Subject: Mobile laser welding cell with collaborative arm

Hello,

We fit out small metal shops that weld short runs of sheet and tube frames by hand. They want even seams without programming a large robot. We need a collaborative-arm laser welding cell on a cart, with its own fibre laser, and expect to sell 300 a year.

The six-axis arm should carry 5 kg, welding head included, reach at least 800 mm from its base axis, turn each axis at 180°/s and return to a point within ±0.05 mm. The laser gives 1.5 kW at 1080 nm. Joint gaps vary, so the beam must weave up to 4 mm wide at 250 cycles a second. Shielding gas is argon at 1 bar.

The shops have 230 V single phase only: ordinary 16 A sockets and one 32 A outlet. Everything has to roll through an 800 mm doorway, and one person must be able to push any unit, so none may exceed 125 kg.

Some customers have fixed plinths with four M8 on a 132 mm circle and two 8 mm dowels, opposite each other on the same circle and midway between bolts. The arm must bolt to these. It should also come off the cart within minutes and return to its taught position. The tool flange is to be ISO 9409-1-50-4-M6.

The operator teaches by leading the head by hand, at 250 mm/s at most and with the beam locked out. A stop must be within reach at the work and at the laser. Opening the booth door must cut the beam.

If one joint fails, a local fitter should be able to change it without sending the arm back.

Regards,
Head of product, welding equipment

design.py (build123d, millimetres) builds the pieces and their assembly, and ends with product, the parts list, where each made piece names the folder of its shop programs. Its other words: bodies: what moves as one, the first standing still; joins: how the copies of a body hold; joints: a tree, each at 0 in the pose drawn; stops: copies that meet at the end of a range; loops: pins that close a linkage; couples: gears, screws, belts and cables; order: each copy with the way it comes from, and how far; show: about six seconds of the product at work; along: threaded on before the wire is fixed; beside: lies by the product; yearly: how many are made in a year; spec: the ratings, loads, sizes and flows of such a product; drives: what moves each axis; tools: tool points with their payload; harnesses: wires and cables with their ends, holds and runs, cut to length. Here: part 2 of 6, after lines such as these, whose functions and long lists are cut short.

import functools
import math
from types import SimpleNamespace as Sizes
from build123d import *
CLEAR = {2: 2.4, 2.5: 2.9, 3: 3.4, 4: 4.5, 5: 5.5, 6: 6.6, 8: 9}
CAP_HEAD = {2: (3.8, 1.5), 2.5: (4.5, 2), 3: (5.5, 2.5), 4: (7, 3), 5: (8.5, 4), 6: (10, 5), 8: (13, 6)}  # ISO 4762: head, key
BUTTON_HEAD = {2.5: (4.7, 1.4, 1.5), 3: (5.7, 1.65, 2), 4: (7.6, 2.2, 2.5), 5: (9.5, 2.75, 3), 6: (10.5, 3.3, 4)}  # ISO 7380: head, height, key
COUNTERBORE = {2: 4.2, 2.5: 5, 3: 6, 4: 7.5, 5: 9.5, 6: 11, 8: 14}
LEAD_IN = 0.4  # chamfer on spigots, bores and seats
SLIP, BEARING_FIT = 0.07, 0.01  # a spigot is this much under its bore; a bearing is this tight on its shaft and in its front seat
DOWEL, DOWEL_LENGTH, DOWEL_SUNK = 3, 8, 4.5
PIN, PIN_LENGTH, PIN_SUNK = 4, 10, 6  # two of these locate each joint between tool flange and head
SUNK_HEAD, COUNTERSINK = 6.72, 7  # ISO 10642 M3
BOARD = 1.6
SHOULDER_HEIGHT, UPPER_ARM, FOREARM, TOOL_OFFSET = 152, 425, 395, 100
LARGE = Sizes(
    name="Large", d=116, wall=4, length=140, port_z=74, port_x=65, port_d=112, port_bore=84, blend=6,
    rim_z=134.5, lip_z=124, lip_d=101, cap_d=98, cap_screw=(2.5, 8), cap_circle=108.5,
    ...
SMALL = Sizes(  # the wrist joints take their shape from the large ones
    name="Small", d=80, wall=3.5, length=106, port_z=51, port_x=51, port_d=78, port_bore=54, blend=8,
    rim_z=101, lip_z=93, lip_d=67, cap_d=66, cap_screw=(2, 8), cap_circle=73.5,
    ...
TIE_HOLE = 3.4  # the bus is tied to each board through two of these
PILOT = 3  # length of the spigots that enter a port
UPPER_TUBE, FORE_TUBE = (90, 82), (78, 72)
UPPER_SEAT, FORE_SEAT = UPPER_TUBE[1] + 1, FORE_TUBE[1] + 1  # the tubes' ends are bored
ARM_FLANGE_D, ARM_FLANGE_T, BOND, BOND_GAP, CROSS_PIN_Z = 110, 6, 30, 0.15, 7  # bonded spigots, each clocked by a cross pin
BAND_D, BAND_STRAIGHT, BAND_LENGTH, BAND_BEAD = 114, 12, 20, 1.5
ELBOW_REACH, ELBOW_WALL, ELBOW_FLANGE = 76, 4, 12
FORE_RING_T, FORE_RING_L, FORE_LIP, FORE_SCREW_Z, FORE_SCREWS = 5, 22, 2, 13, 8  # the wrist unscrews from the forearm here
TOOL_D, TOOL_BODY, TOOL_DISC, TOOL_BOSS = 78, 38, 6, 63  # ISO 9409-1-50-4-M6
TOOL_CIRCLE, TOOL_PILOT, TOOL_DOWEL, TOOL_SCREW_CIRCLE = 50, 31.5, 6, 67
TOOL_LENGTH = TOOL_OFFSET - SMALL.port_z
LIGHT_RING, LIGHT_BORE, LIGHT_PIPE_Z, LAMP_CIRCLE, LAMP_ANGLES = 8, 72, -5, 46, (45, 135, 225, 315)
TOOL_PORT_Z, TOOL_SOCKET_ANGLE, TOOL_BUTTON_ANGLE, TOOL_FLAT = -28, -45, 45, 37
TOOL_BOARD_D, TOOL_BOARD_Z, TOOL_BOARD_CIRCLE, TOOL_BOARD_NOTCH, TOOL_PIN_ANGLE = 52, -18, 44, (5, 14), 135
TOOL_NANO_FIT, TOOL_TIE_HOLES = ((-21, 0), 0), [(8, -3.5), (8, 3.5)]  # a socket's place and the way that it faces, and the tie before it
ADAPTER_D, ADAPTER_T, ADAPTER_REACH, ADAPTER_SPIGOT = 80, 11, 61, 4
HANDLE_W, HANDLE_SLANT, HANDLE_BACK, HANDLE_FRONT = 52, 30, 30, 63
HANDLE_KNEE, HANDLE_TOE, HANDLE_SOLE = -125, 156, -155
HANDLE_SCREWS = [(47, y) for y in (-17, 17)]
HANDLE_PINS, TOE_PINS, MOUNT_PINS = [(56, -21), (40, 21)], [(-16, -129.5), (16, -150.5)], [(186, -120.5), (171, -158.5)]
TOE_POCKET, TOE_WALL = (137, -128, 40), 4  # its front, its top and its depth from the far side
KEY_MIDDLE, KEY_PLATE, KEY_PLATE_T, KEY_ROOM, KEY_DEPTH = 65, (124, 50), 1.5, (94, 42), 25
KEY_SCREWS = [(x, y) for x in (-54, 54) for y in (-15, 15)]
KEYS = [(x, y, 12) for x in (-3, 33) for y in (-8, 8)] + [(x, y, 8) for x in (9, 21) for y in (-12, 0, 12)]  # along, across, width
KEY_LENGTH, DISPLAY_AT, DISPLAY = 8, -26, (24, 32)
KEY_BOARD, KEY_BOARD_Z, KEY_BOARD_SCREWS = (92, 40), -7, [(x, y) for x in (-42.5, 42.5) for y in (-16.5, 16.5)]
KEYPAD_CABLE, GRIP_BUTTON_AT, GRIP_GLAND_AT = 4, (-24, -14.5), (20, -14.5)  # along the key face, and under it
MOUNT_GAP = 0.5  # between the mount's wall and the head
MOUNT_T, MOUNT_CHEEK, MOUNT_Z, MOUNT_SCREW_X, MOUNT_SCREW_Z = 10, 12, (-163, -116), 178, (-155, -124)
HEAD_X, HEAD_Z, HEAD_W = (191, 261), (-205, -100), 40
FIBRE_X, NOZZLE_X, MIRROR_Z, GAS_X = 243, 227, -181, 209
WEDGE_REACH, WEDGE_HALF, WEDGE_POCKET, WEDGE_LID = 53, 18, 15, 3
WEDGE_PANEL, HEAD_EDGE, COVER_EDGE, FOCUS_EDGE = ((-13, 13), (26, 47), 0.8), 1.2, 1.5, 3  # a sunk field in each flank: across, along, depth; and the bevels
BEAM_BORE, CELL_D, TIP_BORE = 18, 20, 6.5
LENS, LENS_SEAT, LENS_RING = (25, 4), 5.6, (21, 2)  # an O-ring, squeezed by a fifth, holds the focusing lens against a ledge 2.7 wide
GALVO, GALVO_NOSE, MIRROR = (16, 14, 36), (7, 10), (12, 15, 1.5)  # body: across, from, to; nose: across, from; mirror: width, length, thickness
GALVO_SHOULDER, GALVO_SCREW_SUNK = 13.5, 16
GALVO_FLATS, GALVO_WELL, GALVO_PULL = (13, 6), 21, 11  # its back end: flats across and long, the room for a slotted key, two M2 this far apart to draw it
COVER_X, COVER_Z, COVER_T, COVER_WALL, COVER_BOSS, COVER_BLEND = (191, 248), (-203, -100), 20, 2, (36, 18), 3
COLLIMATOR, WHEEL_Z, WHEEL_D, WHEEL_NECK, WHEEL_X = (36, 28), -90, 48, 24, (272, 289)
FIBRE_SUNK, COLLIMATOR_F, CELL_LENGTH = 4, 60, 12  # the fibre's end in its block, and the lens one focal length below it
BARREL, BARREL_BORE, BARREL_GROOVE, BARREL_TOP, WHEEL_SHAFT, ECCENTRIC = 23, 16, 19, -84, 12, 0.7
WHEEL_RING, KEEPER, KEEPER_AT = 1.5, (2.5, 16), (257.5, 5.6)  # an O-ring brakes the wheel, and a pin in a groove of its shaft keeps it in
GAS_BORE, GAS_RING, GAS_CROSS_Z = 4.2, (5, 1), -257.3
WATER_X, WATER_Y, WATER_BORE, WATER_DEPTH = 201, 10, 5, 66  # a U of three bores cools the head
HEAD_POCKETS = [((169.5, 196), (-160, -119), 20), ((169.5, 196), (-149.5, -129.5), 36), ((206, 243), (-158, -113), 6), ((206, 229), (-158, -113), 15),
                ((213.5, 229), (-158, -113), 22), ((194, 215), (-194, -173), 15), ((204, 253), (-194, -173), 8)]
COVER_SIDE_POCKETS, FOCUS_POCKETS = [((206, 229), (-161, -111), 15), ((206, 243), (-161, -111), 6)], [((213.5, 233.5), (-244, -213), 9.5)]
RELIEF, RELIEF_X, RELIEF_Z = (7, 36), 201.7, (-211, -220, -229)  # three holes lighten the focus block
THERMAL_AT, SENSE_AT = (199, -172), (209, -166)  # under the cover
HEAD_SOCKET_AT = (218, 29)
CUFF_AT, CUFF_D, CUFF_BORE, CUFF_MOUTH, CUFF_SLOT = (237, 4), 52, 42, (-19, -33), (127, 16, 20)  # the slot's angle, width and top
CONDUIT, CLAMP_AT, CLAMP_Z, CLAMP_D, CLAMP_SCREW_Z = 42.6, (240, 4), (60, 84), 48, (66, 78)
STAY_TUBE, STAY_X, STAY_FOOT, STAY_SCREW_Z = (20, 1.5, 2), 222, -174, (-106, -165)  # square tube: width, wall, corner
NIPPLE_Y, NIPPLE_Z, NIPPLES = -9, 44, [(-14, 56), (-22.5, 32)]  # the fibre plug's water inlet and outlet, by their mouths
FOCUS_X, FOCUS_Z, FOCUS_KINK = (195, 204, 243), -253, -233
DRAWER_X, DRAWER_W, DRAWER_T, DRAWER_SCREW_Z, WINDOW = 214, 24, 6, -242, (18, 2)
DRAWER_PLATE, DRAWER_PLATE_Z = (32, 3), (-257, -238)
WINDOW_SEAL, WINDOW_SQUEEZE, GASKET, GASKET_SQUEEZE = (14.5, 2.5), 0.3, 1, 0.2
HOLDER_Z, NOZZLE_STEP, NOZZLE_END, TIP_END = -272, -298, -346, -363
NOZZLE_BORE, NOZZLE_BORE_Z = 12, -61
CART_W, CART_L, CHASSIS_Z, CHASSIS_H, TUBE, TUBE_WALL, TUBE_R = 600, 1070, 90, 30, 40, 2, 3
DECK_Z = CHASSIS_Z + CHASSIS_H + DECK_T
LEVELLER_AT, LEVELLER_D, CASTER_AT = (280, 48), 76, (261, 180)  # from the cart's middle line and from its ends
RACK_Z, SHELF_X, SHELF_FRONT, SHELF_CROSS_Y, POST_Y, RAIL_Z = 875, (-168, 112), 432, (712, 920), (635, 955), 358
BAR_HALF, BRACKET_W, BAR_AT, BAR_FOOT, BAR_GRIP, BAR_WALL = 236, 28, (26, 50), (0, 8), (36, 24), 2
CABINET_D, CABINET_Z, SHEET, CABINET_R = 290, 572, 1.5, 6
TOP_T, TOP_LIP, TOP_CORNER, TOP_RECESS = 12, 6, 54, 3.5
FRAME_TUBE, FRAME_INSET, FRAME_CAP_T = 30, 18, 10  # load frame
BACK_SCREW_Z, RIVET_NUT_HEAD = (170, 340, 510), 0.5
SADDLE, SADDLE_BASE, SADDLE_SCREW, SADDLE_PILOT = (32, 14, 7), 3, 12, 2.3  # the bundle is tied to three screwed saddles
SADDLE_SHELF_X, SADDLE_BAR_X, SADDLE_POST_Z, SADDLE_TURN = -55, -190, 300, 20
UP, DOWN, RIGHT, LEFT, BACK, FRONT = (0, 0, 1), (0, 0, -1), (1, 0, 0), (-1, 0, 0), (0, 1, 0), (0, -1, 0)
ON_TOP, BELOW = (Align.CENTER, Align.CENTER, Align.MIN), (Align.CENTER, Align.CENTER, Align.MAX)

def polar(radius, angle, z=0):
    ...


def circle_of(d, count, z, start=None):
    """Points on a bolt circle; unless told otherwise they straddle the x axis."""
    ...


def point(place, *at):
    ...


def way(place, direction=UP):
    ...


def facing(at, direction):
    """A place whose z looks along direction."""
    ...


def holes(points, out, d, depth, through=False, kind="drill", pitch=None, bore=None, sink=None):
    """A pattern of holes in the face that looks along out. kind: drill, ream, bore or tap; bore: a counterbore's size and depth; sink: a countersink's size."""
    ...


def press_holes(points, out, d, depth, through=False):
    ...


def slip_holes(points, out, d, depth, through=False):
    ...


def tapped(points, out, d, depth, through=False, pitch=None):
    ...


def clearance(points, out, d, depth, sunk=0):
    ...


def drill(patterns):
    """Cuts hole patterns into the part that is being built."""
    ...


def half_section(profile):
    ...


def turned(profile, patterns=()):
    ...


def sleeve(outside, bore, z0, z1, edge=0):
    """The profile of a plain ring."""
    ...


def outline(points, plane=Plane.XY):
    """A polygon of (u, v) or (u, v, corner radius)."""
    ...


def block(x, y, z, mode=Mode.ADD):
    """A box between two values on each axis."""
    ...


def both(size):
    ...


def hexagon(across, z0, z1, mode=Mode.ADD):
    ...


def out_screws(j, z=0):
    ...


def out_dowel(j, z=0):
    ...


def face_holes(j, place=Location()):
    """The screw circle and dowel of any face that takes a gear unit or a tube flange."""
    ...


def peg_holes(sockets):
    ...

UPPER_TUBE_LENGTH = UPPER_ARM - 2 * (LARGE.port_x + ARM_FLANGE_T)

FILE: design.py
ARM_FLANGE_PROFILE = [(UPPER_TUBE[1] - 8, -PILOT, 1), (LARGE.port_bore - SLIP, -PILOT, LEAD_IN), (LARGE.port_bore - SLIP, 0), (ARM_FLANGE_D - 2, 0),
                      (ARM_FLANGE_D - 2, BAND_BEAD), (ARM_FLANGE_D, BAND_BEAD), (ARM_FLANGE_D, ARM_FLANGE_T, LEAD_IN),
                      (UPPER_SEAT - BOND_GAP, ARM_FLANGE_T), (UPPER_SEAT - BOND_GAP, ARM_FLANGE_T + BOND, 1), (UPPER_TUBE[1] - 8, ARM_FLANGE_T + BOND, 1)]
ARM_FLANGE_HOLES = [clearance(out_screws(LARGE, ARM_FLANGE_T), UP, LARGE.screw, ARM_FLANGE_T),
                    holes(out_dowel(LARGE, ARM_FLANGE_T), UP, DOWEL + 0.02, ARM_FLANGE_T, True, "ream"),
                    press_holes([((UPPER_SEAT - BOND_GAP) / 2, 0, ARM_FLANGE_T + CROSS_PIN_Z)], RIGHT, DOWEL, 5, True)]
UPPER_TUBE_HOLES = [slip_holes([(UPPER_TUBE[0] / 2, 0, z) for z in (CROSS_PIN_Z, UPPER_TUBE_LENGTH - CROSS_PIN_Z)], RIGHT, DOWEL, 4, True)]
BAND_PROFILE = [(ARM_FLANGE_D - 0.4, BAND_BEAD), (ARM_FLANGE_D - 4.2, BAND_BEAD), (ARM_FLANGE_D - 4.2, 0), (BAND_D, 0), (BAND_D - 0.4, BAND_STRAIGHT),
                (UPPER_TUBE[0] + 4, BAND_LENGTH), (UPPER_TUBE[0] - 2, BAND_LENGTH),
                (UPPER_TUBE[0] - 2, BAND_LENGTH - 1.5), (ARM_FLANGE_D - 0.7, BAND_STRAIGHT - 1.3)]


def make_arm_flange():
    return turned(ARM_FLANGE_PROFILE, ARM_FLANGE_HOLES)


def tube_profile(tube, seat, length):
    """A drawn tube with a bored seat in each end."""
    (outside, bore), deep = tube, BOND + 1
    return [(seat, 0, LEAD_IN), (outside, 0), (outside, length), (seat, length, LEAD_IN), (seat, length - deep), (bore, length - deep), (bore, deep),
            (seat, deep)]


def make_upper_arm_tube():
    return turned(tube_profile(UPPER_TUBE, UPPER_SEAT, UPPER_TUBE_LENGTH), UPPER_TUBE_HOLES)


def make_band():
    """The soft grey band that hides a flange's screws; its bead lies behind the flange's rim."""
    return turned(BAND_PROFILE)


# The elbow hangs under z = 0, where it takes J3's gear, and turns into the forearm along +x.
ELBOW_END = Location(Plane((ELBOW_REACH, 0, -LARGE.port_x), x_dir=UP, z_dir=RIGHT))
ELBOW_HOLES = [*face_holes(LARGE), press_holes([point(ELBOW_END, (FORE_SEAT - BOND_GAP) / 2, 0, BOND / 2)], UP, DOWEL, 5, True)]


def elbow_bend(wall=0):
    """Half-round sections along the bend, from the gear's flange to the forearm's tube, lofted and mirrored."""
    near, inner, outer = LARGE.d / 2 - wall, LARGE.port_x - FORE_TUBE[0] / 2 + wall, LARGE.port_x + FORE_TUBE[0] / 2 - wall
    sections = []
    for angle in range(0, 91, 10):
        c, s = math.cos(math.radians(angle)), math.sin(math.radians(angle))
        a = Vector(ELBOW_REACH - (ELBOW_REACH - near) * c, 0, -ELBOW_FLANGE - (inner - ELBOW_FLANGE) * s)
        b = Vector(ELBOW_REACH - (ELBOW_REACH + near) * c, 0, -ELBOW_FLANGE - (outer - ELBOW_FLANGE) * s)
        sections.append(Face(Wire([Edge.make_three_point_arc(a, (a + b) / 2 + Vector(BACK) * (a - b).length / 2, b), Edge.make_line(b, a)])))
    with BuildPart() as part:
        loft(sections)
        mirror(about=Plane.XZ)
    return part.part


def elbow_skin(stock=0):
    with BuildPart() as part:
        add(elbow_bend())
        with Locations((0, 0, stock)):
            Cylinder(LARGE.d / 2, ELBOW_FLANGE + stock, align=BELOW)
        with Locations(ELBOW_END):
            Cylinder(FORE_TUBE[0] / 2 if stock else (FORE_SEAT - BOND_GAP) / 2, BOND + stock, align=ON_TOP)
    return part.part


def elbow_core(stock=0, prints=0):
    """The hollow, with a neck under the screw circle and another under the spigot."""
    with BuildPart() as part:
        add(elbow_bend(ELBOW_WALL))
        block((ELBOW_REACH - 5, ELBOW_REACH + 1), both(LARGE.d), (-2 * LARGE.d, 0), Mode.SUBTRACT)
        with Locations((0, 0, prints)):
            Cylinder(LARGE.port_bore / 2 - stock, ELBOW_FLANGE + prints + 2, align=BELOW)
        with Locations(ELBOW_END * Pos(0, 0, -8)):
            Cylinder(FORE_TUBE[1] / 2 - ELBOW_WALL, BOND + prints + 8, align=ON_TOP)
    return part.part


def make_elbow():
    with BuildPart() as part:
        add(elbow_skin())
        add(elbow_core(prints=1), mode=Mode.SUBTRACT)
        drill(ELBOW_HOLES)
    return part.part


FORE_TUBE_LENGTH = FOREARM - ELBOW_REACH - SMALL.port_x - FORE_LIP
FORE_ANGLES = [360 / FORE_SCREWS * k for k in range(FORE_SCREWS)]
FORE_RING_PROFILE = [(SMALL.port_bore - 8, -PILOT, 1), (SMALL.port_bore - SLIP, -PILOT, LEAD_IN), (SMALL.port_bore - SLIP, 0), (FORE_TUBE[0], 0, 0.3),
                     (FORE_TUBE[0], FORE_LIP), (FORE_SEAT - SLIP, FORE_LIP), (FORE_SEAT - SLIP, FORE_RING_L, LEAD_IN), (SMALL.port_bore + 1, FORE_RING_L, LEAD_IN),
                     (SMALL.port_bore + 1, FORE_LIP), (SMALL.port_bore - 8, FORE_LIP, 1)]
FORE_RING_HOLES = [clearance(out_screws(SMALL, FORE_RING_L), UP, SMALL.screw, FORE_RING_L, FORE_RING_L - FORE_RING_T),
                   slip_holes(out_dowel(SMALL), DOWN, DOWEL, DOWEL_SUNK),
                   *[tapped([polar((FORE_SEAT - SLIP) / 2, angle, FORE_SCREW_Z)], polar(1, angle), 3, 9.2, True) for angle in FORE_ANGLES]]
FORE_TUBE_HOLES = [slip_holes([(FORE_TUBE[0] / 2, 0, BOND / 2)], RIGHT, DOWEL, 3, True),
                   *[holes([polar(FORE_TUBE[0] / 2, angle, FORE_TUBE_LENGTH + FORE_LIP - FORE_SCREW_Z)], polar(1, angle), CLEAR[3], 3, True, sink=COUNTERSINK)
                     for angle in FORE_ANGLES]]


def make_forearm_ring():
    return turned(FORE_RING_PROFILE, FORE_RING_HOLES)


def make_forearm_tube():
    return turned(tube_profile(FORE_TUBE, FORE_SEAT, FORE_TUBE_LENGTH), FORE_TUBE_HOLES)


# ---------------------------------------------------------------- tool end, under z = 0 of J6
def tool_port(angle):
    return facing(polar(TOOL_FLAT, angle, TOOL_PORT_Z), polar(1, angle))


TOOL_SOCKET, TOOL_BUTTON = tool_port(TOOL_SOCKET_ANGLE), tool_port(TOOL_BUTTON_ANGLE)
TOOL_SCREWS = circle_of(TOOL_SCREW_CIRCLE, 4, -TOOL_BODY, 0)
TOOL_PIN = [polar(TOOL_SCREW_CIRCLE / 2, TOOL_PIN_ANGLE, -TOOL_BODY)]
TOOL_BOARD_SCREWS = circle_of(TOOL_BOARD_CIRCLE, 2, TOOL_BOARD_Z, 112)
TOOL_BODY_PROFILE = [(SMALL.port_bore, -TOOL_BODY, LEAD_IN), (TOOL_D, -TOOL_BODY, 0.3), (TOOL_D, -LIGHT_RING), (LIGHT_BORE - 0.1, -LIGHT_RING),
                     (LIGHT_BORE - 0.1, 0, LEAD_IN), (SMALL.port_bore, 0, LEAD_IN)]
TOOL_BODY_HOLES = [*face_holes(SMALL), tapped(TOOL_SCREWS, DOWN, 3, 7), press_holes(TOOL_PIN, DOWN, DOWEL, DOWEL_SUNK),
                   *[h for place in (TOOL_SOCKET, TOOL_BUTTON)
                     for h in (holes([point(place, 0, 0, 2)], way(place), 16, 2), tapped([point(place, 0, 0, 0)], way(place), 12, 11, True, 1))],
                   *[holes([polar(LIGHT_BORE / 2, angle, LIGHT_PIPE_Z)], polar(1, angle), 3.1, 10, True) for angle in LAMP_ANGLES]]
TOOL_FACE = -TOOL_LENGTH
TOOL_BOLTS = circle_of(TOOL_CIRCLE, 4, TOOL_FACE)
TOOL_FLANGE_PROFILE = [(0, TOOL_FACE + 6), (TOOL_PILOT, TOOL_FACE + 6), (TOOL_PILOT, TOOL_FACE, LEAD_IN), (TOOL_BOSS, TOOL_FACE, 0.5),
                       (TOOL_BOSS, -TOOL_BODY - TOOL_DISC), (TOOL_D, -TOOL_BODY - TOOL_DISC, 0.5),
                       (TOOL_D, -TOOL_BODY, 0.3), (SMALL.port_bore - SLIP, -TOOL_BODY), (SMALL.port_bore - SLIP, 2 - TOOL_BODY, LEAD_IN), (0, 2 - TOOL_BODY)]
TOOL_FLANGE_HOLES = [tapped(TOOL_BOLTS, DOWN, 6, 8.5), holes([(TOOL_CIRCLE / 2, 0, TOOL_FACE)], DOWN, TOOL_DOWEL, 6, kind="ream"),
                     clearance([(x, y, TOOL_FACE) for x, y, _ in TOOL_SCREWS], DOWN, 3, TOOL_LENGTH - TOOL_BODY, TOOL_LENGTH - TOOL_BODY - 4),
                     tapped([(x, y, 2 - TOOL_BODY) for x, y, _ in TOOL_BOARD_SCREWS], UP, 2.5, 5), slip_holes(TOOL_PIN, UP, DOWEL, 4)]
TOOL_BOARD_HOLES = [holes([(x, y, BOARD) for x, y, _ in TOOL_BOARD_SCREWS], UP, 2.7, BOARD, True), peg_holes([TOOL_NANO_FIT])]
TOOL_POST = Sizes(post=(2.5, 4.5), board_z=TOOL_BOARD_Z, flange_z=2 - TOOL_BODY)
LIGHT_RING_PROFILE = sleeve(TOOL_D, LIGHT_BORE, -LIGHT_RING, 0, 0.3)


def make_tool_body():
    return turned(TOOL_BODY_PROFILE, TOOL_BODY_HOLES)


def make_tool_flange():
    return turned(TOOL_FLANGE_PROFILE, TOOL_FLANGE_HOLES)


def make_light_ring():
    return turned(LIGHT_RING_PROFILE)


def make_light_pipe():
    # It stands over a lamp of the tool board and turns out into the ring
    lamp = (LAMP_CIRCLE / 2, 0, TOOL_BOARD_Z + BOARD + 1.2)
    with BuildPart() as part:
        with BuildLine():
            FilletPolyline(lamp, (lamp[0], 0, LIGHT_PIPE_Z), (LIGHT_BORE / 2 - 0.2, 0, LIGHT_PIPE_Z), radius=2.5)
        with BuildSketch(Plane(lamp)):
            Circle(1.5)
        sweep()
    return part.part


def make_tool_board():
    """The notch lets the leads of socket and button pass while the board goes in."""
    with BuildPart() as part:
        with BuildSketch():
            Circle(TOOL_BOARD_D / 2)
            with Locations((TOOL_BOARD_D / 2, 0)):
                RectangleRounded(2 * TOOL_BOARD_NOTCH[0], TOOL_BOARD_NOTCH[1], 2, mode=Mode.SUBTRACT)
            with Locations(*TOOL_TIE_HOLES):
                Circle(TIE_HOLE / 2, mode=Mode.SUBTRACT)
        extrude(amount=BOARD)
        drill(TOOL_BOARD_HOLES)
    return part.part


def make_m12_socket():
    return turned([(0, -7), (12, -7, 0.5), (12, 0), (15, 0), (15, 3), (12, 3), (12, 11, 0.5), (0, 11)])


def make_m12_angled_plug():
    """Its cable leaves along +x."""
    with BuildPart() as part:
        revolve(half_section([(12, 4), (15, 4, 0.5), (15, 13), (12, 13), (12, 15), (14, 15), (14, 28, 1.5), (0, 28), (0, 11), (12, 11)]), axis=Axis.Z)
        with Locations(facing((0, 0, 21), RIGHT)):
            Cylinder(4.5, 16, align=ON_TOP)
    return part.part


def make_push_button(proud=3):
    """A sealed 12 mm button."""
    return turned([(0, -8), (12, -8, 0.5), (12, 0), (15, 0), (15, proud - 1, 0.5), (10, proud - 1), (10, proud, 0.4), (0, proud)])


# ================================================================ teaching handle
SLANT = math.tan(math.radians(HANDLE_SLANT))
DOWN_HANDLE = Vector(SLANT, 0, -1).normalized()
KEY_FACE = Location(Plane(Vector(HANDLE_FRONT, 0, -ADAPTER_T) + DOWN_HANDLE * KEY_MIDDLE, x_dir=DOWN_HANDLE, z_dir=(1, 0, SLANT)))
GRIP_BUTTON = facing(point(KEY_FACE, GRIP_BUTTON_AT[0], -HANDLE_W / 2, GRIP_BUTTON_AT[1]), FRONT)
GRIP_GLAND = facing(point(KEY_FACE, GRIP_GLAND_AT[0], HANDLE_W / 2, GRIP_GLAND_AT[1]), BACK)
TOE_SCREWS = [(y, (HANDLE_KNEE + HANDLE_SOLE) / 2) for y in (-10, 10)]
ADAPTER_HOLES = [clearance([(x, y, -ADAPTER_T) for x, y, _ in TOOL_BOLTS], DOWN, 6, ADAPTER_T, 5.5),
                 holes([(TOOL_CIRCLE / 2, 0, 0)], UP, TOOL_DOWEL - 0.02, 7, kind="ream"),
                 clearance([(x, y, 0) for x, y in HANDLE_SCREWS], UP, 5, ADAPTER_T, 5.5),
                 slip_holes([(x, y, -ADAPTER_T) for x, y in HANDLE_PINS], DOWN, PIN, 5)]
HANDLE_HOLES = [tapped([(x, y, -ADAPTER_T) for x, y in HANDLE_SCREWS], UP, 5, 9), tapped([(HANDLE_TOE, y, z) for y, z in TOE_SCREWS], RIGHT, 6, 14),
                tapped([point(KEY_FACE, x, y, 0) for x, y in KEY_SCREWS], way(KEY_FACE), 3, 6),
                tapped([point(KEY_FACE, x, y, KEY_BOARD_Z) for x, y in KEY_BOARD_SCREWS], way(KEY_FACE), 2.5, 6),
                *[tapped([point(place, 0, 0, 0)], way(place), 12, (HANDLE_W - KEY_ROOM[1]) / 2, True, pitch)
                  for place, pitch in ((GRIP_BUTTON, 1), (GRIP_GLAND, 1.5))],
                press_holes([(x, y, -ADAPTER_T) for x, y in HANDLE_PINS], UP, PIN, PIN_SUNK),
                press_holes([(HANDLE_TOE, y, z) for y, z in TOE_PINS], RIGHT, PIN, PIN_SUNK)]
KEY_PLATE_HOLES = [clearance([(x, y, KEY_PLATE_T) for x, y in KEY_SCREWS], UP, 3, KEY_PLATE_T)]
KEY_BOARD_HOLES = [holes([(x, y, BOARD) for x, y in KEY_BOARD_SCREWS], UP, 2.7, BOARD, True)]


def make_adapter():
    """It centres in the ISO 9409-1-50-4-M6 flange, and its tongue carries the handle."""
    with BuildPart() as part:
        with BuildSketch():
            Circle(ADAPTER_D / 2)
            with Locations((ADAPTER_REACH / 2, 0)):
                RectangleRounded(ADAPTER_REACH, HANDLE_W, 2)
            fillet([v for v in vertices() if abs(math.hypot(v.X, v.Y) - ADAPTER_D / 2) < 0.01 and abs(v.Y) > 1], 8)
        extrude(amount=-ADAPTER_T)
        revolve(half_section([(0, 0), (TOOL_PILOT - SLIP, 0), (TOOL_PILOT - SLIP, ADAPTER_SPIGOT, 0.3), (0, ADAPTER_SPIGOT)]), axis=Axis.Z)
        drill(ADAPTER_HOLES)
    return part.part


def along(x, z):
    """Down the handle's slant from x at its top."""
    return (x + (-ADAPTER_T - z) * SLANT, z)


def toe_pocket():
    (front, top, _), back, sole = TOE_POCKET, HANDLE_BACK + TOE_WALL * math.hypot(1, SLANT), HANDLE_SOLE + TOE_WALL
    return outline([(*p, 5.5) for p in (along(back, top), along(back, sole), (front, sole), (front, top))], Plane.XZ.offset(HANDLE_W / 2))


def make_handle():
    side = [(HANDLE_BACK, -ADAPTER_T), (*along(HANDLE_BACK, HANDLE_SOLE), 4), (HANDLE_TOE, HANDLE_SOLE), (HANDLE_TOE, HANDLE_KNEE),
            (*along(HANDLE_FRONT, HANDLE_KNEE), 8), (HANDLE_FRONT, -ADAPTER_T)]
    with BuildPart() as part:
        extrude(outline(side, Plane.XZ), HANDLE_W / 2, both=True)
        with BuildSketch(Plane(KEY_FACE)):
            RectangleRounded(*KEY_ROOM, 3.5)
        extrude(amount=KEY_BOARD_Z, mode=Mode.SUBTRACT)
        with BuildSketch(Plane(KEY_FACE)):  # deeper between the four ledges that carry the board
            Rectangle(*KEY_ROOM)
            with Locations(*[(x * 1.1, y * 1.25) for x, y in KEY_BOARD_SCREWS]):
                Rectangle(17, 17, mode=Mode.SUBTRACT)
            fillet(vertices(), 3.5)
        extrude(amount=-KEY_DEPTH, mode=Mode.SUBTRACT)
        extrude(toe_pocket(), TOE_POCKET[2], dir=BACK, mode=Mode.SUBTRACT)
        drill(HANDLE_HOLES)
    return part.part


def key_shapes(grow, z=0):
    with BuildSketch(Plane.XY.offset(z)) as sketch:
        for x, y, width in KEYS:
            with Locations((x, y)):
                RectangleRounded(KEY_LENGTH + grow, width + grow, 1.5 + grow / 2)
    return sketch.sketch


def make_key_plate():
    with BuildPart() as part:
        with BuildSketch():
            RectangleRounded(*KEY_PLATE, 3)
            with Locations((DISPLAY_AT, 0)):
                RectangleRounded(DISPLAY[0] + 1, DISPLAY[1] + 1, 1, mode=Mode.SUBTRACT)
        extrude(amount=KEY_PLATE_T)
        extrude(key_shapes(0.6), KEY_PLATE_T, mode=Mode.SUBTRACT)
        drill(KEY_PLATE_HOLES)
    return part.part


KEY_MAT_X = (KEYS[0][0] - 6.5, KEYS[2][0] + 6)
KEY_MAT_FEET = [(x, y, -1) for x in (KEY_MAT_X[0] + 3, KEY_MAT_X[1] - 3) for y in (-16.5, 16.5)]


def make_key_mat():
    """Ten keys on a web that stands on four feet; each has a nub that presses its switch."""
    with BuildPart() as part:
        with BuildSketch():
            with Locations((sum(KEY_MAT_X) / 2, 0)):
                RectangleRounded(KEY_MAT_X[1] - KEY_MAT_X[0], KEY_ROOM[1] - 3, 3)
        extrude(amount=-1)
        extrude(key_shapes(0), KEY_PLATE_T + 1)
        with Locations(*[(x, y, -1) for x, y, _ in KEYS]):
            Cylinder(1.5, 1.8, align=BELOW)
        with Locations(*KEY_MAT_FEET):
            Cylinder(1.75, -KEY_BOARD_Z - BOARD - 1, align=BELOW)
    return part.part


def make_key_board():
    with BuildPart() as part:
        with BuildSketch():
            RectangleRounded(*KEY_BOARD, 3)
        extrude(amount=BOARD)
        drill(KEY_BOARD_HOLES)
    return part.part


def make_display():
    with BuildPart() as part:
        with BuildSketch():
            RectangleRounded(*DISPLAY, 1)
        extrude(amount=KEY_PLATE_T - KEY_BOARD_Z - BOARD)
    return part.part


# ================================================================ wobble head
# The beam, 7.2 mm across, falls from the collimator, is turned back by the slanting mirror and down by the level one, and focuses 4 mm beyond the tip.
WEDGE = Location(Plane((FIBRE_X, 0, MIRROR_Z), x_dir=(1, 0, -1), z_dir=(1, 0, 1)))
LEVEL_GALVO = Location(Plane((NOZZLE_X, 0, MIRROR_Z), x_dir=(-1, 0, 1), z_dir=BACK))
MOUNT_X = HANDLE_TOE + MOUNT_T
LUG_X = MOUNT_X + MOUNT_GAP
WEDGE_ROOM, LID_X = (-16, 11, 32), (-23, WEDGE_HALF)
LID_SCREWS = [(x, y) for x in (LID_X[0] + 3.5, LID_X[1] - 3.5) for y in (-16, 16)]
LEAD_WAY = (-11.5, 13.5)  # the slanting galvanometer's lead passes here to the cover
COVER_SCREWS = [(x, z) for x in (COVER_X[0] + 4.5, COVER_X[1] - 4) for z in (COVER_Z[0] + 4.5, COVER_Z[1] - 4.5)]
COLLIMATOR_TOP = HEAD_Z[1] + COLLIMATOR[1]
CELL_Z = COLLIMATOR_TOP - FIBRE_SUNK - COLLIMATOR_F - CELL_LENGTH / 2
COLLIMATOR_SCREWS = [(FIBRE_X + x, y) for x in (-12, 12) for y in (-12, 12)]
FOCUS_SCREWS = [(x, y) for x in (210, 237) for y in (-15.5, 15.5)]
FOCUS_PINS, HOLDER_PINS = [[(x, y) for y in (-16, 16)] for x in (223.5, 219)]
WATER_PORTS = [(WATER_X, y, HEAD_Z[1]) for y in (-WATER_Y, WATER_Y)]
WATER_PLUG = facing((WATER_X, -HEAD_W / 2, HEAD_Z[1] - WATER_DEPTH + 3), FRONT)
GAS_PLUG = facing((FOCUS_X[1], 0, GAS_CROSS_Z), LEFT)
GAS_SEAT = (GAS_RING[0] + 2 * GAS_RING[1], 0.75 * GAS_RING[1])
# Each galvanometer stands on a shoulder. It is turned by the flats on its back end until the pilot beam is in the tip, and clamped from outside the finished head.
GALVO_NECK = GALVO[2] - GALVO_FLATS[1]
GALVO_HOLES = [tapped([(0, y, GALVO[2]) for y in both(GALVO_PULL)], UP, 2, 4)]
GALVO_CLAMPS = [facing(point(WEDGE, 0, -HEAD_W / 2, (GALVO[1] + GALVO_NECK) / 2), FRONT), facing((NOZZLE_X - HEAD_W / 2, GALVO[1] + 2.5, MIRROR_Z), LEFT)]
MOUNT_HOLES = [clearance([(MOUNT_X, y, z) for y, z in TOE_SCREWS], RIGHT, 6, MOUNT_T, 4),
               clearance([(MOUNT_SCREW_X, HEAD_W / 2 + MOUNT_CHEEK, z) for z in MOUNT_SCREW_Z], BACK, 6, MOUNT_CHEEK),
               slip_holes([(HANDLE_TOE, y, z) for y, z in TOE_PINS], LEFT, PIN, 5), slip_holes([(x, HEAD_W / 2, z) for x, z in MOUNT_PINS], FRONT, PIN, 5)]
GAS_HOLE = holes([(GAS_X, 0, HEAD_Z[1])], UP, WATER_BORE, HEAD_Z[1] - HEAD_Z[0], True)
GALVO_SCREW_HOLES = [holes([point(GALVO_CLAMPS[1], 0, 0, GALVO_SCREW_SUNK)], LEFT, 4, GALVO_SCREW_SUNK),
                     *[tapped([point(place, 0, 0, 0)], way(place), 3, (HEAD_W - GALVO[0]) / 2 + 0.3, True) for place in GALVO_CLAMPS]]
HEAD_PIN_HOLES = [press_holes([(x, HEAD_W / 2, z) for x, z in MOUNT_PINS], BACK, PIN, PIN_SUNK),
                  slip_holes([(x, y, HEAD_Z[0]) for x, y in FOCUS_PINS], DOWN, DOWEL, 4)]
STAY_TAPS = tapped([(STAY_X, -HEAD_W / 2, z) for z in STAY_SCREW_Z], FRONT, 5, 12)
HEAD_MILLED_HOLES = [
    holes([(FIBRE_X, 0, HEAD_Z[1])], UP, BEAM_BORE, HEAD_Z[1] - MIRROR_Z + 7), holes([(FIBRE_X, 0, HEAD_Z[1])], UP, BARREL, HEAD_Z[1] - CELL_Z + 3, kind="bore"),
    holes([(NOZZLE_X, 0, HEAD_Z[0])], DOWN, BEAM_BORE + 1, MIRROR_Z - HEAD_Z[0] + 7, kind="bore"),
    holes([point(WEDGE, 0, 0, WEDGE_REACH - WEDGE_POCKET)], way(WEDGE), GALVO_SHOULDER, WEDGE_REACH - WEDGE_POCKET + 10),
    holes([point(WEDGE, 0, 0, WEDGE_REACH - WEDGE_POCKET)], way(WEDGE), GALVO[0], WEDGE_REACH - WEDGE_POCKET - GALVO[1], kind="bore"),
    holes([point(WEDGE, 0, 0, WEDGE_REACH - WEDGE_POCKET)], way(WEDGE), GALVO_WELL, WEDGE_REACH - WEDGE_POCKET - GALVO_NECK),
    holes([(NOZZLE_X, HEAD_W / 2, MIRROR_Z)], BACK, GALVO_SHOULDER, HEAD_W / 2 + 10),
    holes([(NOZZLE_X, HEAD_W / 2, MIRROR_Z)], BACK, GALVO[0], HEAD_W / 2 - GALVO[1], kind="bore"),
    holes([point(WEDGE, *LEAD_WAY, WEDGE_REACH - WEDGE_POCKET)], way(WEDGE), 6, WEDGE_REACH - WEDGE_POCKET - 6),
    holes([point(WEDGE, LEAD_WAY[0], HEAD_W / 2, 8)], BACK, 10, 9.5),
    holes(WATER_PORTS, UP, WATER_BORE, WATER_DEPTH), holes([point(WATER_PLUG, 0, 0, 0)], FRONT, WATER_BORE, HEAD_W / 2 + WATER_Y),
    tapped([(GAS_X, 0, HEAD_Z[1]), *WATER_PORTS], UP, 6, 8), tapped([point(WATER_PLUG, 0, 0, 0)], FRONT, 6, 8), STAY_TAPS,
    tapped([(MOUNT_SCREW_X, HEAD_W / 2, z) for z in MOUNT_SCREW_Z], BACK, 6, 15), tapped([(x, HEAD_W / 2, z) for x, z in COVER_SCREWS], BACK, 2.5, 5.5),
    tapped([(x, HEAD_W / 2, z) for x, z in (THERMAL_AT, SENSE_AT)], BACK, 3, 6),
    tapped([(x, y, HEAD_Z[1]) for x, y in COLLIMATOR_SCREWS], UP, 3, 7), tapped([(x, y, HEAD_Z[0]) for x, y in FOCUS_SCREWS], DOWN, 3, 7),
    tapped([point(WEDGE, x, y, WEDGE_REACH) for x, y in LID_SCREWS], way(WEDGE), 2.5, 6.5), *HEAD_PIN_HOLES]
HEAD_HOLES = [GAS_HOLE, *HEAD_MILLED_HOLES, *GALVO_SCREW_HOLES]
LID_HOLES = [clearance([(x, y, WEDGE_LID) for x, y in LID_SCREWS], UP, 2.5, WEDGE_LID)]
COVER_Y = HEAD_W / 2 + COVER_T
HEAD_SOCKET = Pos(*HEAD_SOCKET_AT, COVER_Z[1])
COVER_HOLES = [clearance([(x, COVER_Y, z) for x, z in COVER_SCREWS], BACK, 2.5, COVER_T, 4), tapped([point(HEAD_SOCKET, 0, 0, 0)], UP, 12, 5, True, 1)]
COLLIMATOR_HOLES = [holes([(FIBRE_X, 0, COLLIMATOR_TOP)], UP, BARREL, COLLIMATOR[1], True, "bore"), tapped([(FIBRE_X, 0, COLLIMATOR_TOP)], UP, 24, 7, pitch=1),
                    clearance([(x, y, COLLIMATOR_TOP) for x, y in COLLIMATOR_SCREWS], UP, 3, COLLIMATOR[1], 3.5),
                    holes([(HEAD_X[1], 0, WHEEL_Z)], RIGHT, WHEEL_SHAFT, 9, True, "ream", bore=(WHEEL_SHAFT + 2 * WHEEL_RING + 0.5, 0.8 * WHEEL_RING)),
                    press_holes([(*KEEPER_AT, HEAD_Z[1])], DOWN, *KEEPER)]

FOCUS_HOLES = [holes([(NOZZLE_X, 0, HEAD_Z[0])], UP, BEAM_BORE - 1, HEAD_Z[0] - FOCUS_Z - DRAWER_T, True),
               holes([(GAS_X, 0, HEAD_Z[0])], UP, GAS_BORE, HEAD_Z[0] - FOCUS_Z, True, bore=GAS_SEAT),
               clearance([(x, y, HEAD_Z[0]) for x, y in FOCUS_SCREWS], UP, 3, HEAD_Z[0] - FOCUS_Z),
               tapped([(FOCUS_X[2], 0, DRAWER_SCREW_Z)], RIGHT, 3, 5),
               *[press_holes([(x, y, z) for x, y in pins], out, DOWEL, DOWEL_SUNK) for pins, z, out in ((FOCUS_PINS, HEAD_Z[0], UP), (HOLDER_PINS, FOCUS_Z, DOWN))],
               holes([(RELIEF_X, -HEAD_W / 2, z) for z in RELIEF_Z], FRONT, *RELIEF), holes([(NOZZLE_X, 0, HEAD_Z[0])], UP, LENS[0], LENS_SEAT, kind="bore")]
# The seal holds the window against its shoulder in the drawer, and bears on the nozzle holder round the gas
WINDOW_Z, DRAWER_FRONT = FOCUS_Z + WINDOW_SEAL[1] - WINDOW_SQUEEZE, FOCUS_X[2] + GASKET - GASKET_SQUEEZE
DRAWER_HOLES = [holes([(NOZZLE_X, 0, FOCUS_Z)], DOWN, WINDOW[0] - 3, DRAWER_T - 0.1, True, bore=(WINDOW[0], WINDOW_Z + WINDOW[1] - FOCUS_Z)),
                clearance([(DRAWER_FRONT + DRAWER_PLATE[1], 0, DRAWER_SCREW_Z)], RIGHT, 3, DRAWER_PLATE[1])]
HOLDER_HOLES = [holes([(NOZZLE_X, 0, HOLDER_Z)], DOWN, 12, FOCUS_Z - HOLDER_Z, True), tapped([(NOZZLE_X, 0, HOLDER_Z)], DOWN, 16, 10, pitch=1),
                clearance([(x, y, HOLDER_Z) for x, y in FOCUS_SCREWS], DOWN, 3, FOCUS_Z - HOLDER_Z, 12.5),
                holes([(GAS_X, 0, FOCUS_Z)], UP, GAS_BORE, FOCUS_Z - GAS_CROSS_Z, bore=GAS_SEAT), slip_holes([(x, y, FOCUS_Z) for x, y in HOLDER_PINS], UP, DOWEL, 4),
                holes([point(GAS_PLUG, 0, 0, 0)], LEFT, 3.3, NOZZLE_X - FOCUS_X[1] - 5, True), tapped([point(GAS_PLUG, 0, 0, 0)], LEFT, 4, 4)]


def make_head_mount():
    with BuildPart() as part:
        extrude(outline([(HANDLE_TOE, MOUNT_Z[0]), (HEAD_X[0] - 1, MOUNT_Z[0], 3), (HEAD_X[0] - 1, MOUNT_Z[1], 3), (HANDLE_TOE, MOUNT_Z[1])],
                        Plane.XZ.offset(-HEAD_W / 2)), MOUNT_CHEEK, dir=BACK)
        block((HANDLE_TOE, MOUNT_X), both(HEAD_W), MOUNT_Z)
        drill(MOUNT_HOLES)
    return part.part


def side_pockets(pockets, side):
    """Each pocket's outline and depth; side is 1 under the cover and -1 opposite."""
    return [(Plane.XZ.offset(-side * HEAD_W / 2) * rounded(x, z, 5.5), depth) for x, z, depth in pockets]


def cut_pockets(pockets, side):
    for pocket, depth in side_pockets(pockets, side):
        extrude(pocket, depth, dir=(0, -side, 0), mode=Mode.SUBTRACT)


def wedge_panel(side):
    """The sunk field in a flank; side is 1 by the cover and -1 opposite."""
    return WEDGE * Pos(0, side * HEAD_W / 2, 0) * Plane.XZ.location * rounded(*WEDGE_PANEL[:2], 4.5)


def make_head_body():
    tip = point(WEDGE, WEDGE_HALF, 0, WEDGE_REACH)
    side = [(HEAD_X[0], HEAD_Z[0], 3), (tip[0] - tip[2] + HEAD_Z[0], HEAD_Z[0]), (tip[0], tip[2]), (HEAD_X[1], tip[2] + tip[0] - HEAD_X[1], 5.5),
            (HEAD_X[1], HEAD_Z[1]), (HEAD_X[0], HEAD_Z[1]),
            (HEAD_X[0], MOUNT_Z[1], 5.5), (LUG_X, MOUNT_Z[1], 2), (LUG_X, MOUNT_Z[0], 2), (HEAD_X[0], MOUNT_Z[0], 5.5)]
    with BuildPart() as part:
        extrude(outline(side, Plane.XZ), HEAD_W / 2, both=True)
        chamfer([edge for k in (0, -1) for edge in part.faces().sort_by(Axis.Y)[k].edges()], HEAD_EDGE)
        for flank in (-1, 1):
            extrude(wedge_panel(flank), WEDGE_PANEL[2], dir=(0, -flank, 0), mode=Mode.SUBTRACT)
        with BuildSketch(Plane(WEDGE).offset(WEDGE_REACH)):
            with Locations((sum(WEDGE_ROOM[:2]) / 2, 0)):
                RectangleRounded(WEDGE_ROOM[1] - WEDGE_ROOM[0], WEDGE_ROOM[2] + 2, 4.2)
        extrude(amount=-WEDGE_POCKET, mode=Mode.SUBTRACT)
        cut_pockets(HEAD_POCKETS, -1)
        cut_pockets(COVER_SIDE_POCKETS, 1)
        drill(HEAD_HOLES)
    return part.part


def make_wedge_lid():
    with BuildPart() as part:
        with BuildSketch():
            with Locations((sum(LID_X) / 2, 0)):
                RectangleRounded(LID_X[1] - LID_X[0], HEAD_W, 4)
        extrude(amount=WEDGE_LID)
        drill(LID_HOLES)
    return part.part


def make_head_cover():
    """It closes the wiring room; its round boss takes the level galvanometer."""
    inner, (x0, x1), (z0, z1) = Plane.XZ.offset(-HEAD_W / 2), COVER_X, COVER_Z
    with BuildPart() as part:
        extrude(outline([(x0, z0, 3), (x1, z0, 3), (x1, z1, 1), (x0, z1, 1)], inner), COVER_T, dir=BACK)
        with Locations(facing((NOZZLE_X, COVER_Y, MIRROR_Z), BACK)):
            Cylinder(COVER_BOSS[0] / 2, COVER_BOSS[1], align=ON_TOP)
        chamfer(part.faces().sort_by(Axis.Y)[-1].edges(), COVER_EDGE)
        fillet([e for e in part.edges().filter_by(GeomType.CIRCLE) if e.is_closed and abs(e.center().Y - COVER_Y) < 0.01], COVER_BLEND - 0.05)
        with BuildSketch(inner):
            with Locations(((x0 + x1) / 2, (z0 + z1 - 2.5) / 2)):
                Rectangle(x1 - x0 - 2 * COVER_WALL, z1 - z0 - 2 * COVER_WALL - 2.5)
            with Locations(*[(x, z) for x in COVER_X for z in COVER_Z]):
                Rectangle(18, 23, mode=Mode.SUBTRACT)
            fillet(vertices(), 3.1)
        extrude(amount=COVER_T - COVER_WALL, dir=BACK, mode=Mode.SUBTRACT)
        with Locations(facing((NOZZLE_X, HEAD_W / 2, MIRROR_Z), BACK)):
            Cylinder(COVER_BOSS[0] / 2 - 3, COVER_T + COVER_BOSS[1] - COVER_WALL, align=ON_TOP, mode=Mode.SUBTRACT)
        drill(COVER_HOLES)
    return part.part


def make_collimator_block():
    with BuildPart() as part:
        with BuildSketch(Plane.XY.offset(HEAD_Z[1])):
            with Locations((FIBRE_X, 0)):
                RectangleRounded(COLLIMATOR[0], COLLIMATOR[0], 9)
        extrude(amount=COLLIMATOR[1])
        drill(COLLIMATOR_HOLES)
    return part.part


# The wheel's eccentric pin runs in a groove of the barrel and lifts the collimator 0.7 either way, which moves the focus by 5 mm
GROOVE = (WHEEL_Z - DOWEL / 2 - 0.02, WHEEL_Z + DOWEL / 2 + 0.02)
BARREL_D = BARREL - 0.06
BARREL_PROFILE = [(CELL_D, CELL_Z, 0.3), (BARREL_D, CELL_Z, 0.3), (BARREL_D, GROOVE[0]), (BARREL_GROOVE, GROOVE[0]), (BARREL_GROOVE, GROOVE[1]),
                  (BARREL_D, GROOVE[1]), (BARREL_D, BARREL_TOP, 0.3), (BARREL_BORE, BARREL_TOP, 0.3), (BARREL_BORE, CELL_Z + CELL_LENGTH),
                  (CELL_D, CELL_Z + CELL_LENGTH)]
# The wheel lies along z from its shaft's end; shaft and barrel run in damping grease.
WHEEL_TIP = FIBRE_X + BARREL / 2 + 0.2
WHEEL_FACE, WHEEL_COLLAR = WHEEL_X[1] - WHEEL_TIP, HEAD_X[1] + 0.05 - WHEEL_TIP
WHEEL_GROOVE, WHEEL_WAIST = [KEEPER_AT[0] - WHEEL_TIP + z for z in both(KEEPER[0] + 0.1)], 2 * KEEPER_AT[1] - KEEPER[0] - 0.2
WHEEL_PROFILE = [(0, 0), (WHEEL_SHAFT - 0.05, 0, 0.3), (WHEEL_SHAFT - 0.05, WHEEL_GROOVE[0]), (WHEEL_WAIST, WHEEL_GROOVE[0]), (WHEEL_WAIST, WHEEL_GROOVE[1]),
                 (WHEEL_SHAFT - 0.05, WHEEL_GROOVE[1]), (WHEEL_SHAFT - 0.05, WHEEL_COLLAR), (WHEEL_NECK, WHEEL_COLLAR, 0.5), (WHEEL_NECK, WHEEL_X[0] - WHEEL_TIP),
                 (WHEEL_D, WHEEL_X[0] - WHEEL_TIP, 1), (WHEEL_D, WHEEL_FACE, 0.5), (0, WHEEL_FACE)]
WHEEL_HOLES = [tapped([(0, 0, WHEEL_FACE)], UP, 3, 7), holes(circle_of(29, 6, WHEEL_FACE), UP, 13, 14), press_holes([(ECCENTRIC, 0, 0)], DOWN, DOWEL, 6)]


def make_lens_barrel():
    return turned(BARREL_PROFILE)


def make_focus_wheel():
    return turned(WHEEL_PROFILE, WHEEL_HOLES)


def make_wheel_disc():
    return turned(sleeve(WHEEL_D - 2, CLEAR[3], 0, SHEET))


def drawer_slot():
    with BuildSketch(Plane.XY.offset(FOCUS_Z)) as sketch:
        with Locations((DRAWER_X + 20, 0)):
            RectangleRounded(40, DRAWER_W, 3.5)
    return sketch.sketch


def make_focus_block():
    with BuildPart() as part:
        extrude(outline([(FOCUS_X[0] + 2, HEAD_Z[0]), (FOCUS_X[0], FOCUS_KINK), (FOCUS_X[1], FOCUS_Z), (FOCUS_X[2], FOCUS_Z), (FOCUS_X[2], HEAD_Z[0])],
                        Plane.XZ), HEAD_W / 2, both=True)
        chamfer(part.edges().filter_by(Axis.Z).group_by(Axis.X)[-1], FOCUS_EDGE)
        extrude(drawer_slot(), DRAWER_T, mode=Mode.SUBTRACT)
        cut_pockets(FOCUS_POCKETS, -1)
        drill(FOCUS_HOLES)
    return part.part


def make_window_drawer():
    """It stops on the slot's end, where its front plate has squeezed the gasket."""
    half = DRAWER_W / 2 - 0.1
    with BuildPart() as part:
        extrude(outline([(DRAWER_X, -half, 4), (DRAWER_FRONT, -half), (DRAWER_FRONT, half), (DRAWER_X, half, 4)], Plane.XY.offset(FOCUS_Z)), DRAWER_T - 0.1,
                dir=UP)
        block((DRAWER_FRONT, DRAWER_FRONT + DRAWER_PLATE[1]), both(DRAWER_PLATE[0]), DRAWER_PLATE_Z)
        drill(DRAWER_HOLES)
    return part.part


def make_drawer_gasket():
    with BuildPart() as part:
        extrude(rounded(both(DRAWER_PLATE[0]), DRAWER_PLATE_Z, 1), GASKET, dir=UP)
        block(both(DRAWER_W), (FOCUS_Z - 0.1, FOCUS_Z + DRAWER_T), (0, GASKET), Mode.SUBTRACT)
        drill([clearance([(0, DRAWER_SCREW_Z, GASKET)], UP, 3, GASKET)])
    return part.part


def make_window_seal():
    return turned(sleeve(WINDOW[0] + 0.1, WINDOW_SEAL[0], -WINDOW_SEAL[1], 0, 0.3))


def make_nozzle_holder():
    """Nickel plated: it carries the touch signal from the nozzle to its four screws, and these to the head's bare threads."""
    with BuildPart() as part:
        with BuildSketch(Plane.XY.offset(HOLDER_Z)):
            with Locations((sum(FOCUS_X[1:]) / 2, 0)):
                RectangleRounded(FOCUS_X[2] - FOCUS_X[1], HEAD_W, 4)
        extrude(amount=FOCUS_Z - HOLDER_Z)
        drill(HOLDER_HOLES)
    return part.part


# Nozzle tube and tip stand on their shoulders, threads up.
NOZZLE_LENGTH, TIP_LENGTH = HOLDER_Z - NOZZLE_END, NOZZLE_END - TIP_END
NOZZLE_PROFILE = [(9, -NOZZLE_LENGTH), (16, -NOZZLE_LENGTH, 0.3), (20, NOZZLE_STEP - HOLDER_Z), (22, NOZZLE_STEP - HOLDER_Z, 0.4), (22, 0, 0.3), (14.4, 0),
                  (14.4, 2), (16, 2), (16, 8, 0.7), (NOZZLE_BORE, 8), (NOZZLE_BORE, NOZZLE_BORE_Z), (9, NOZZLE_BORE_Z - 0.9)]
NOZZLE_HOLES = [tapped([(0, 0, -NOZZLE_LENGTH)], DOWN, 10, 9, pitch=1)]
TIP_PROFILE = [(TIP_BORE, -TIP_LENGTH), (TIP_BORE + 2.5, -TIP_LENGTH, 0.3), (15, -3), (15, 0, 0.3), (8.4, 0), (8.4, 2), (10, 2), (10, 7, 0.7), (TIP_BORE, 7)]


def make_nozzle_tube():
    return turned(NOZZLE_PROFILE, NOZZLE_HOLES)


def make_nozzle_tip():
    return turned(TIP_PROFILE)


def make_optic(d, thickness):
    """A lens or window, edged 0.1 under its seat."""
    return turned(sleeve(d - 0.1, 0, 0, thickness, 0.2))


def make_galvanometer():
    (d, front, back), (nose, tip) = GALVO, GALVO_NOSE
    with BuildPart() as part:
        revolve(half_section([(3.05, tip), (nose, tip), (nose, front), (d - SLIP, front, 0.3), (d - SLIP, back, 0.3), (0, back), (0, tip + 8), (3.05, tip + 8)]),
                axis=Axis.Z)
        for side in (-1, 1):
            block((side * GALVO_FLATS[0] / 2, side * d), both(d), (GALVO_NECK, back), Mode.SUBTRACT)
        drill(GALVO_HOLES)
    return part.part


def make_mirror():
    """Its coated face lies on the shaft's axis and looks along -x."""
    width, length, thickness = MIRROR
    with BuildPart() as part:
        block((0, thickness), both(width), both(length))
        with Locations((0, 0, length / 2 - 0.5)):
            Cylinder(1.5, GALVO_NOSE[1] + 0.9, align=ON_TOP)
    return part.part


def make_fibre_socket():
    """QBH receptacle with its two locking rings."""
    return turned([(16, -6), (24, -6, 0.5), (24, 0), (34, 0), (34, 4), (36, 4), (36, 13), (35, 13), (35, 14), (36, 14), (36, 24), (38, 24), (38, 28, 1),
                   (26, 28), (26, 31), (16, 31)])


def make_fibre_plug():
    """QBH plug with the two hose nipples of its water jacket."""
    with BuildPart() as part:
        revolve(half_section([(0, -FIBRE_SUNK), (16, -FIBRE_SUNK, 1), (16, 31), (19, 31), (19, 62, 1), (12, 74), (0, 74)]), axis=Axis.Z)
        block((NIPPLES[1][0] - 3.5, 0), (NIPPLE_Y - 3.5, NIPPLE_Y + 3.5), (NIPPLE_Z - 4, NIPPLE_Z + 4))
        for x, mouth in NIPPLES:
            with Locations((x, NIPPLE_Y, (mouth + NIPPLE_Z) / 2)):
                Cylinder(3, abs(mouth - NIPPLE_Z))
    return part.part


def make_cuff():
    """The soft end of the bundle's sleeve, from the clamp down over the fibre's plug; the mirror cable enters by its slot."""
    (x, y), (high, low), (angle, width, top), reach = CUFF_AT, CUFF_MOUTH, CUFF_SLOT, CUFF_D / 2 + 1
    with BuildPart() as part:
        with BuildSketch(Plane.XY.offset(low)):
            with Locations(CUFF_AT):
                Circle(CUFF_D / 2)
                Circle(CUFF_BORE / 2, mode=Mode.SUBTRACT)
        extrude(amount=CLAMP_Z[0] - low)
        extrude(outline([(x - reach, high), (x + reach, low), (x + reach, CLAMP_Z[1]), (x - reach, CLAMP_Z[1])], Plane.XZ.offset(HEAD_W / 2)), 2 * CUFF_D,
                dir=BACK, mode=Mode.INTERSECT)
        with Locations(Pos(x, y, top) * Rot(0, 0, angle) * Pos(CUFF_BORE / 2, 0, 0)):
            Box(CUFF_D - CUFF_BORE + 6, width, top - low, align=BELOW, mode=Mode.SUBTRACT)
    return part.part


CLAMP_HOLES = [tapped([(STAY_X, -HEAD_W / 2, z) for z in CLAMP_SCREW_Z], FRONT, 4, 10)]
# The stay lies along x about its middle. Its screws bear on the inner wall, and go in through the outer.
STAY_LENGTH, STAY_MIDDLE, STAY_FIXINGS = CLAMP_Z[1] - STAY_FOOT, (CLAMP_Z[1] + STAY_FOOT) / 2, ((STAY_SCREW_Z, 5), (CLAMP_SCREW_Z, 4))
STAY_HOLES = [*[holes([(z - STAY_MIDDLE, 0, STAY_TUBE[0] / 2) for z in heights], UP, BUTTON_HEAD[d][0] // 1 + 2, STAY_TUBE[1], True) for heights, d in STAY_FIXINGS],
              *[clearance([(z - STAY_MIDDLE, 0, STAY_TUBE[1] - STAY_TUBE[0] / 2) for z in heights], UP, d, STAY_TUBE[1]) for heights, d in STAY_FIXINGS]]


def make_conduit_stay():
    """It carries the conduit's clamp on the head's far side, so that no pull reaches fibre, hoses or plug: 100 N bend it by half a millimetre."""
    width, wall, corner = STAY_TUBE
    with BuildPart() as part:
        with BuildSketch(Plane.YZ):
            RectangleRounded(width, width, corner)
            RectangleRounded(width - 2 * wall, width - 2 * wall, corner - wall, mode=Mode.SUBTRACT)
        extrude(amount=STAY_LENGTH / 2, both=True)
        drill(STAY_HOLES)
    return part.part


def make_conduit_clamp():
    with BuildPart() as part:
        block((STAY_X - STAY_TUBE[0] / 2, CLAMP_AT[0] + STAY_TUBE[0] / 2), (-HEAD_W / 2, CLAMP_AT[1]), CLAMP_Z)
        with Locations((*CLAMP_AT, CLAMP_Z[0])):
            Cylinder(CLAMP_D / 2 - 0.1, CLAMP_Z[1] - CLAMP_Z[0], align=ON_TOP)
            Cylinder(CONDUIT / 2, CLAMP_Z[1] - CLAMP_Z[0], align=ON_TOP, mode=Mode.SUBTRACT)
        drill(CLAMP_HOLES)
    return part.part


def make_thermal_switch():
    """Its lug lies round z; the leads leave along +x."""
    with BuildPart() as part:
        extrude(rounded((-3.5, 14), both(7), 2), 0.8, dir=UP)
        block((4, 14), both(6), (0, 3.5))
        drill([clearance([(0, 0, 0.8)], UP, 3, 0.8)])
    return part.part


def make_thumb_screw(d, length, head, height):
    """Started by hand, and tightened by the key in its head."""
    with BuildPart() as part:
        revolve(half_section([(0, -length), (d, -length, 0.12 * d), (d, 0), (head, 0), (head, height, 0.8), (0, height)]), axis=Axis.Z)
        hexagon(CAP_HEAD[d][1], height - d / 2, height, Mode.SUBTRACT)
    return part.part


def make_set_screw(d, length):
    with BuildPart() as part:
        revolve(half_section([(0, -length), (d, -length, 0.5), (d, 0), (0, 0)]), axis=Axis.Z)
        hexagon(d / 2, -min(2, length / 2), 0, Mode.SUBTRACT)
    return part.part


def make_hose_fitting():
    return turned([(3, -5), (6, -5, 0.5), (6, 0), (11, 0), (11, 14, 0.5), (9, 14), (9, 17), (3, 17)])


def make_m12_plug():
    return turned([(12, 4), (15, 4, 0.5), (15, 14), (14, 14), (14, 40), (9, 52), (0, 52), (0, 11), (12, 11)])


# ================================================================ cart
# Each tube lies along x about its middle: width, height, length on the axis, and whether its start and end are mitred (the long side is +y).
SHELF_W, SHELF_Z0 = SHELF_X[1] - SHELF_X[0], RACK_Z - TUBE
POST_TOP = CABINET_Z - TOP_T - FRAME_CAP_T
TUBES = {"Chassis side": (TUBE, CHASSIS_H, CART_L - TUBE, True, True), "Chassis end": (TUBE, CHASSIS_H, CART_W - TUBE, True, True),
         "Chassis cross": (TUBE, CHASSIS_H, CART_W - 2 * TUBE, False, False), "Hoop post": (TUBE, TUBE, RACK_Z - TUBE / 2 - DECK_Z, False, True),
         "Hoop bar": (TUBE, TUBE, CART_W - TUBE, True, True), "Shelf side": (TUBE, TUBE, CART_L - 1.5 * TUBE - SHELF_FRONT, False, True),
         "Shelf front": (TUBE, TUBE, SHELF_W - TUBE, True, True), "Shelf cross": (TUBE, TUBE, SHELF_W - 2 * TUBE, False, False),
         "Rack post": (TUBE, TUBE, SHELF_Z0 - DECK_Z, False, False), "Rack rail": (TUBE, TUBE, POST_Y[1] - POST_Y[0] - TUBE, False, False),
         **dict.fromkeys(("Front post", "Rear post"), (FRAME_TUBE, FRAME_TUBE, POST_TOP - DECK_Z, False, False))}
BRACKET_X, BRACKET_SCREW_Y = BAR_HALF + BRACKET_W / 2, (-11, 11)
SADDLE_ON_SHELF, SADDLE_ON_POST = Pos(SADDLE_SHELF_X - sum(SHELF_X) / 2, 0,
                                      TUBE / 2), Location(Plane((SADDLE_POST_Z - (DECK_Z + RACK_Z - TUBE / 2) / 2, TUBE / 2, 0), x_dir=UP, z_dir=BACK))
SADDLE_ON_BAR = Pos(SADDLE_BAR_X, BAR_AT[0], BAR_AT[1] + BAR_GRIP[1] / 2) * Rot(0, 0, SADDLE_TURN)


def saddle_holes(place):
    return holes([point(place, x, 0, 0) for x in both(2 * SADDLE_SCREW)], way(place), SADDLE_PILOT, TUBE_WALL + 0.1, True)


TUBE_HOLES = {"Shelf cross": [saddle_holes(SADDLE_ON_SHELF)], "Hoop post": [saddle_holes(SADDLE_ON_POST)],
              "Chassis side": [holes([(side * (CART_L / 2 - LEVELLER_AT[1]), 0, -CHASSIS_H / 2) for side in (-1, 1)], DOWN, 14, TUBE_WALL, True)],
              "Hoop bar": [holes([(side * BRACKET_X, out[1] * TUBE / 2, z) for side in (-1, 1) for z in BRACKET_SCREW_Y], out, d, TUBE_WALL, True)
                           for out, d in ((BACK, CLEAR[6]), (FRONT, COUNTERBORE[6]))],
              "Rear post": [holes([(z - (POST_TOP + DECK_Z) / 2, FRAME_TUBE / 2, 0) for z in BACK_SCREW_Z], BACK, 6.1, TUBE_WALL, True)]}


def box_tube(name):
    w, h, length, start, end = TUBES[name]
    with BuildPart() as part:
        with BuildSketch(Plane.YZ):
            RectangleRounded(w, h, TUBE_R)
            RectangleRounded(w - 2 * TUBE_WALL, h - 2 * TUBE_WALL, TUBE_R - TUBE_WALL, mode=Mode.SUBTRACT)
        extrude(amount=length / 2 + w, both=True)
        extrude(outline([(-length / 2 + start * w, -w), (length / 2 - end * w, -w), (length / 2 + end * w, w), (-length / 2 - start * w, w)]), h, both=True,
                mode=Mode.INTERSECT)
        drill(TUBE_HOLES.get(name, []))
    return part.part


def make_chassis_side(): return box_tube("Chassis side")
def make_chassis_end(): return box_tube("Chassis end")
def make_chassis_cross(): return box_tube("Chassis cross")
def make_hoop_post(): return box_tube("Hoop post")
def make_hoop_bar(): return box_tube("Hoop bar")
def make_shelf_side(): return box_tube("Shelf side")
def make_shelf_front(): return box_tube("Shelf front")
def make_shelf_cross(): return box_tube("Shelf cross")
def make_rack_post(): return box_tube("Rack post")
def make_rack_rail(): return box_tube("Rack rail")
def make_front_post(): return box_tube("Front post")
def make_rear_post(): return box_tube("Rear post")


def plate(sketch, thickness, patterns=()):
    with BuildPart() as part:
        extrude(sketch, thickness, dir=UP)
        drill(patterns)
    return part.part


def rounded(x, y, radius):
    return outline([(x[0], y[0], radius), (x[1], y[0], radius), (x[1], y[1], radius), (x[0], y[1], radius)])


def four(half_x, half_y, x=0, y=0, z=0):
    return [(x + a * half_x, y + b * half_y, z) for a in (-1, 1) for b in (-1, 1)]
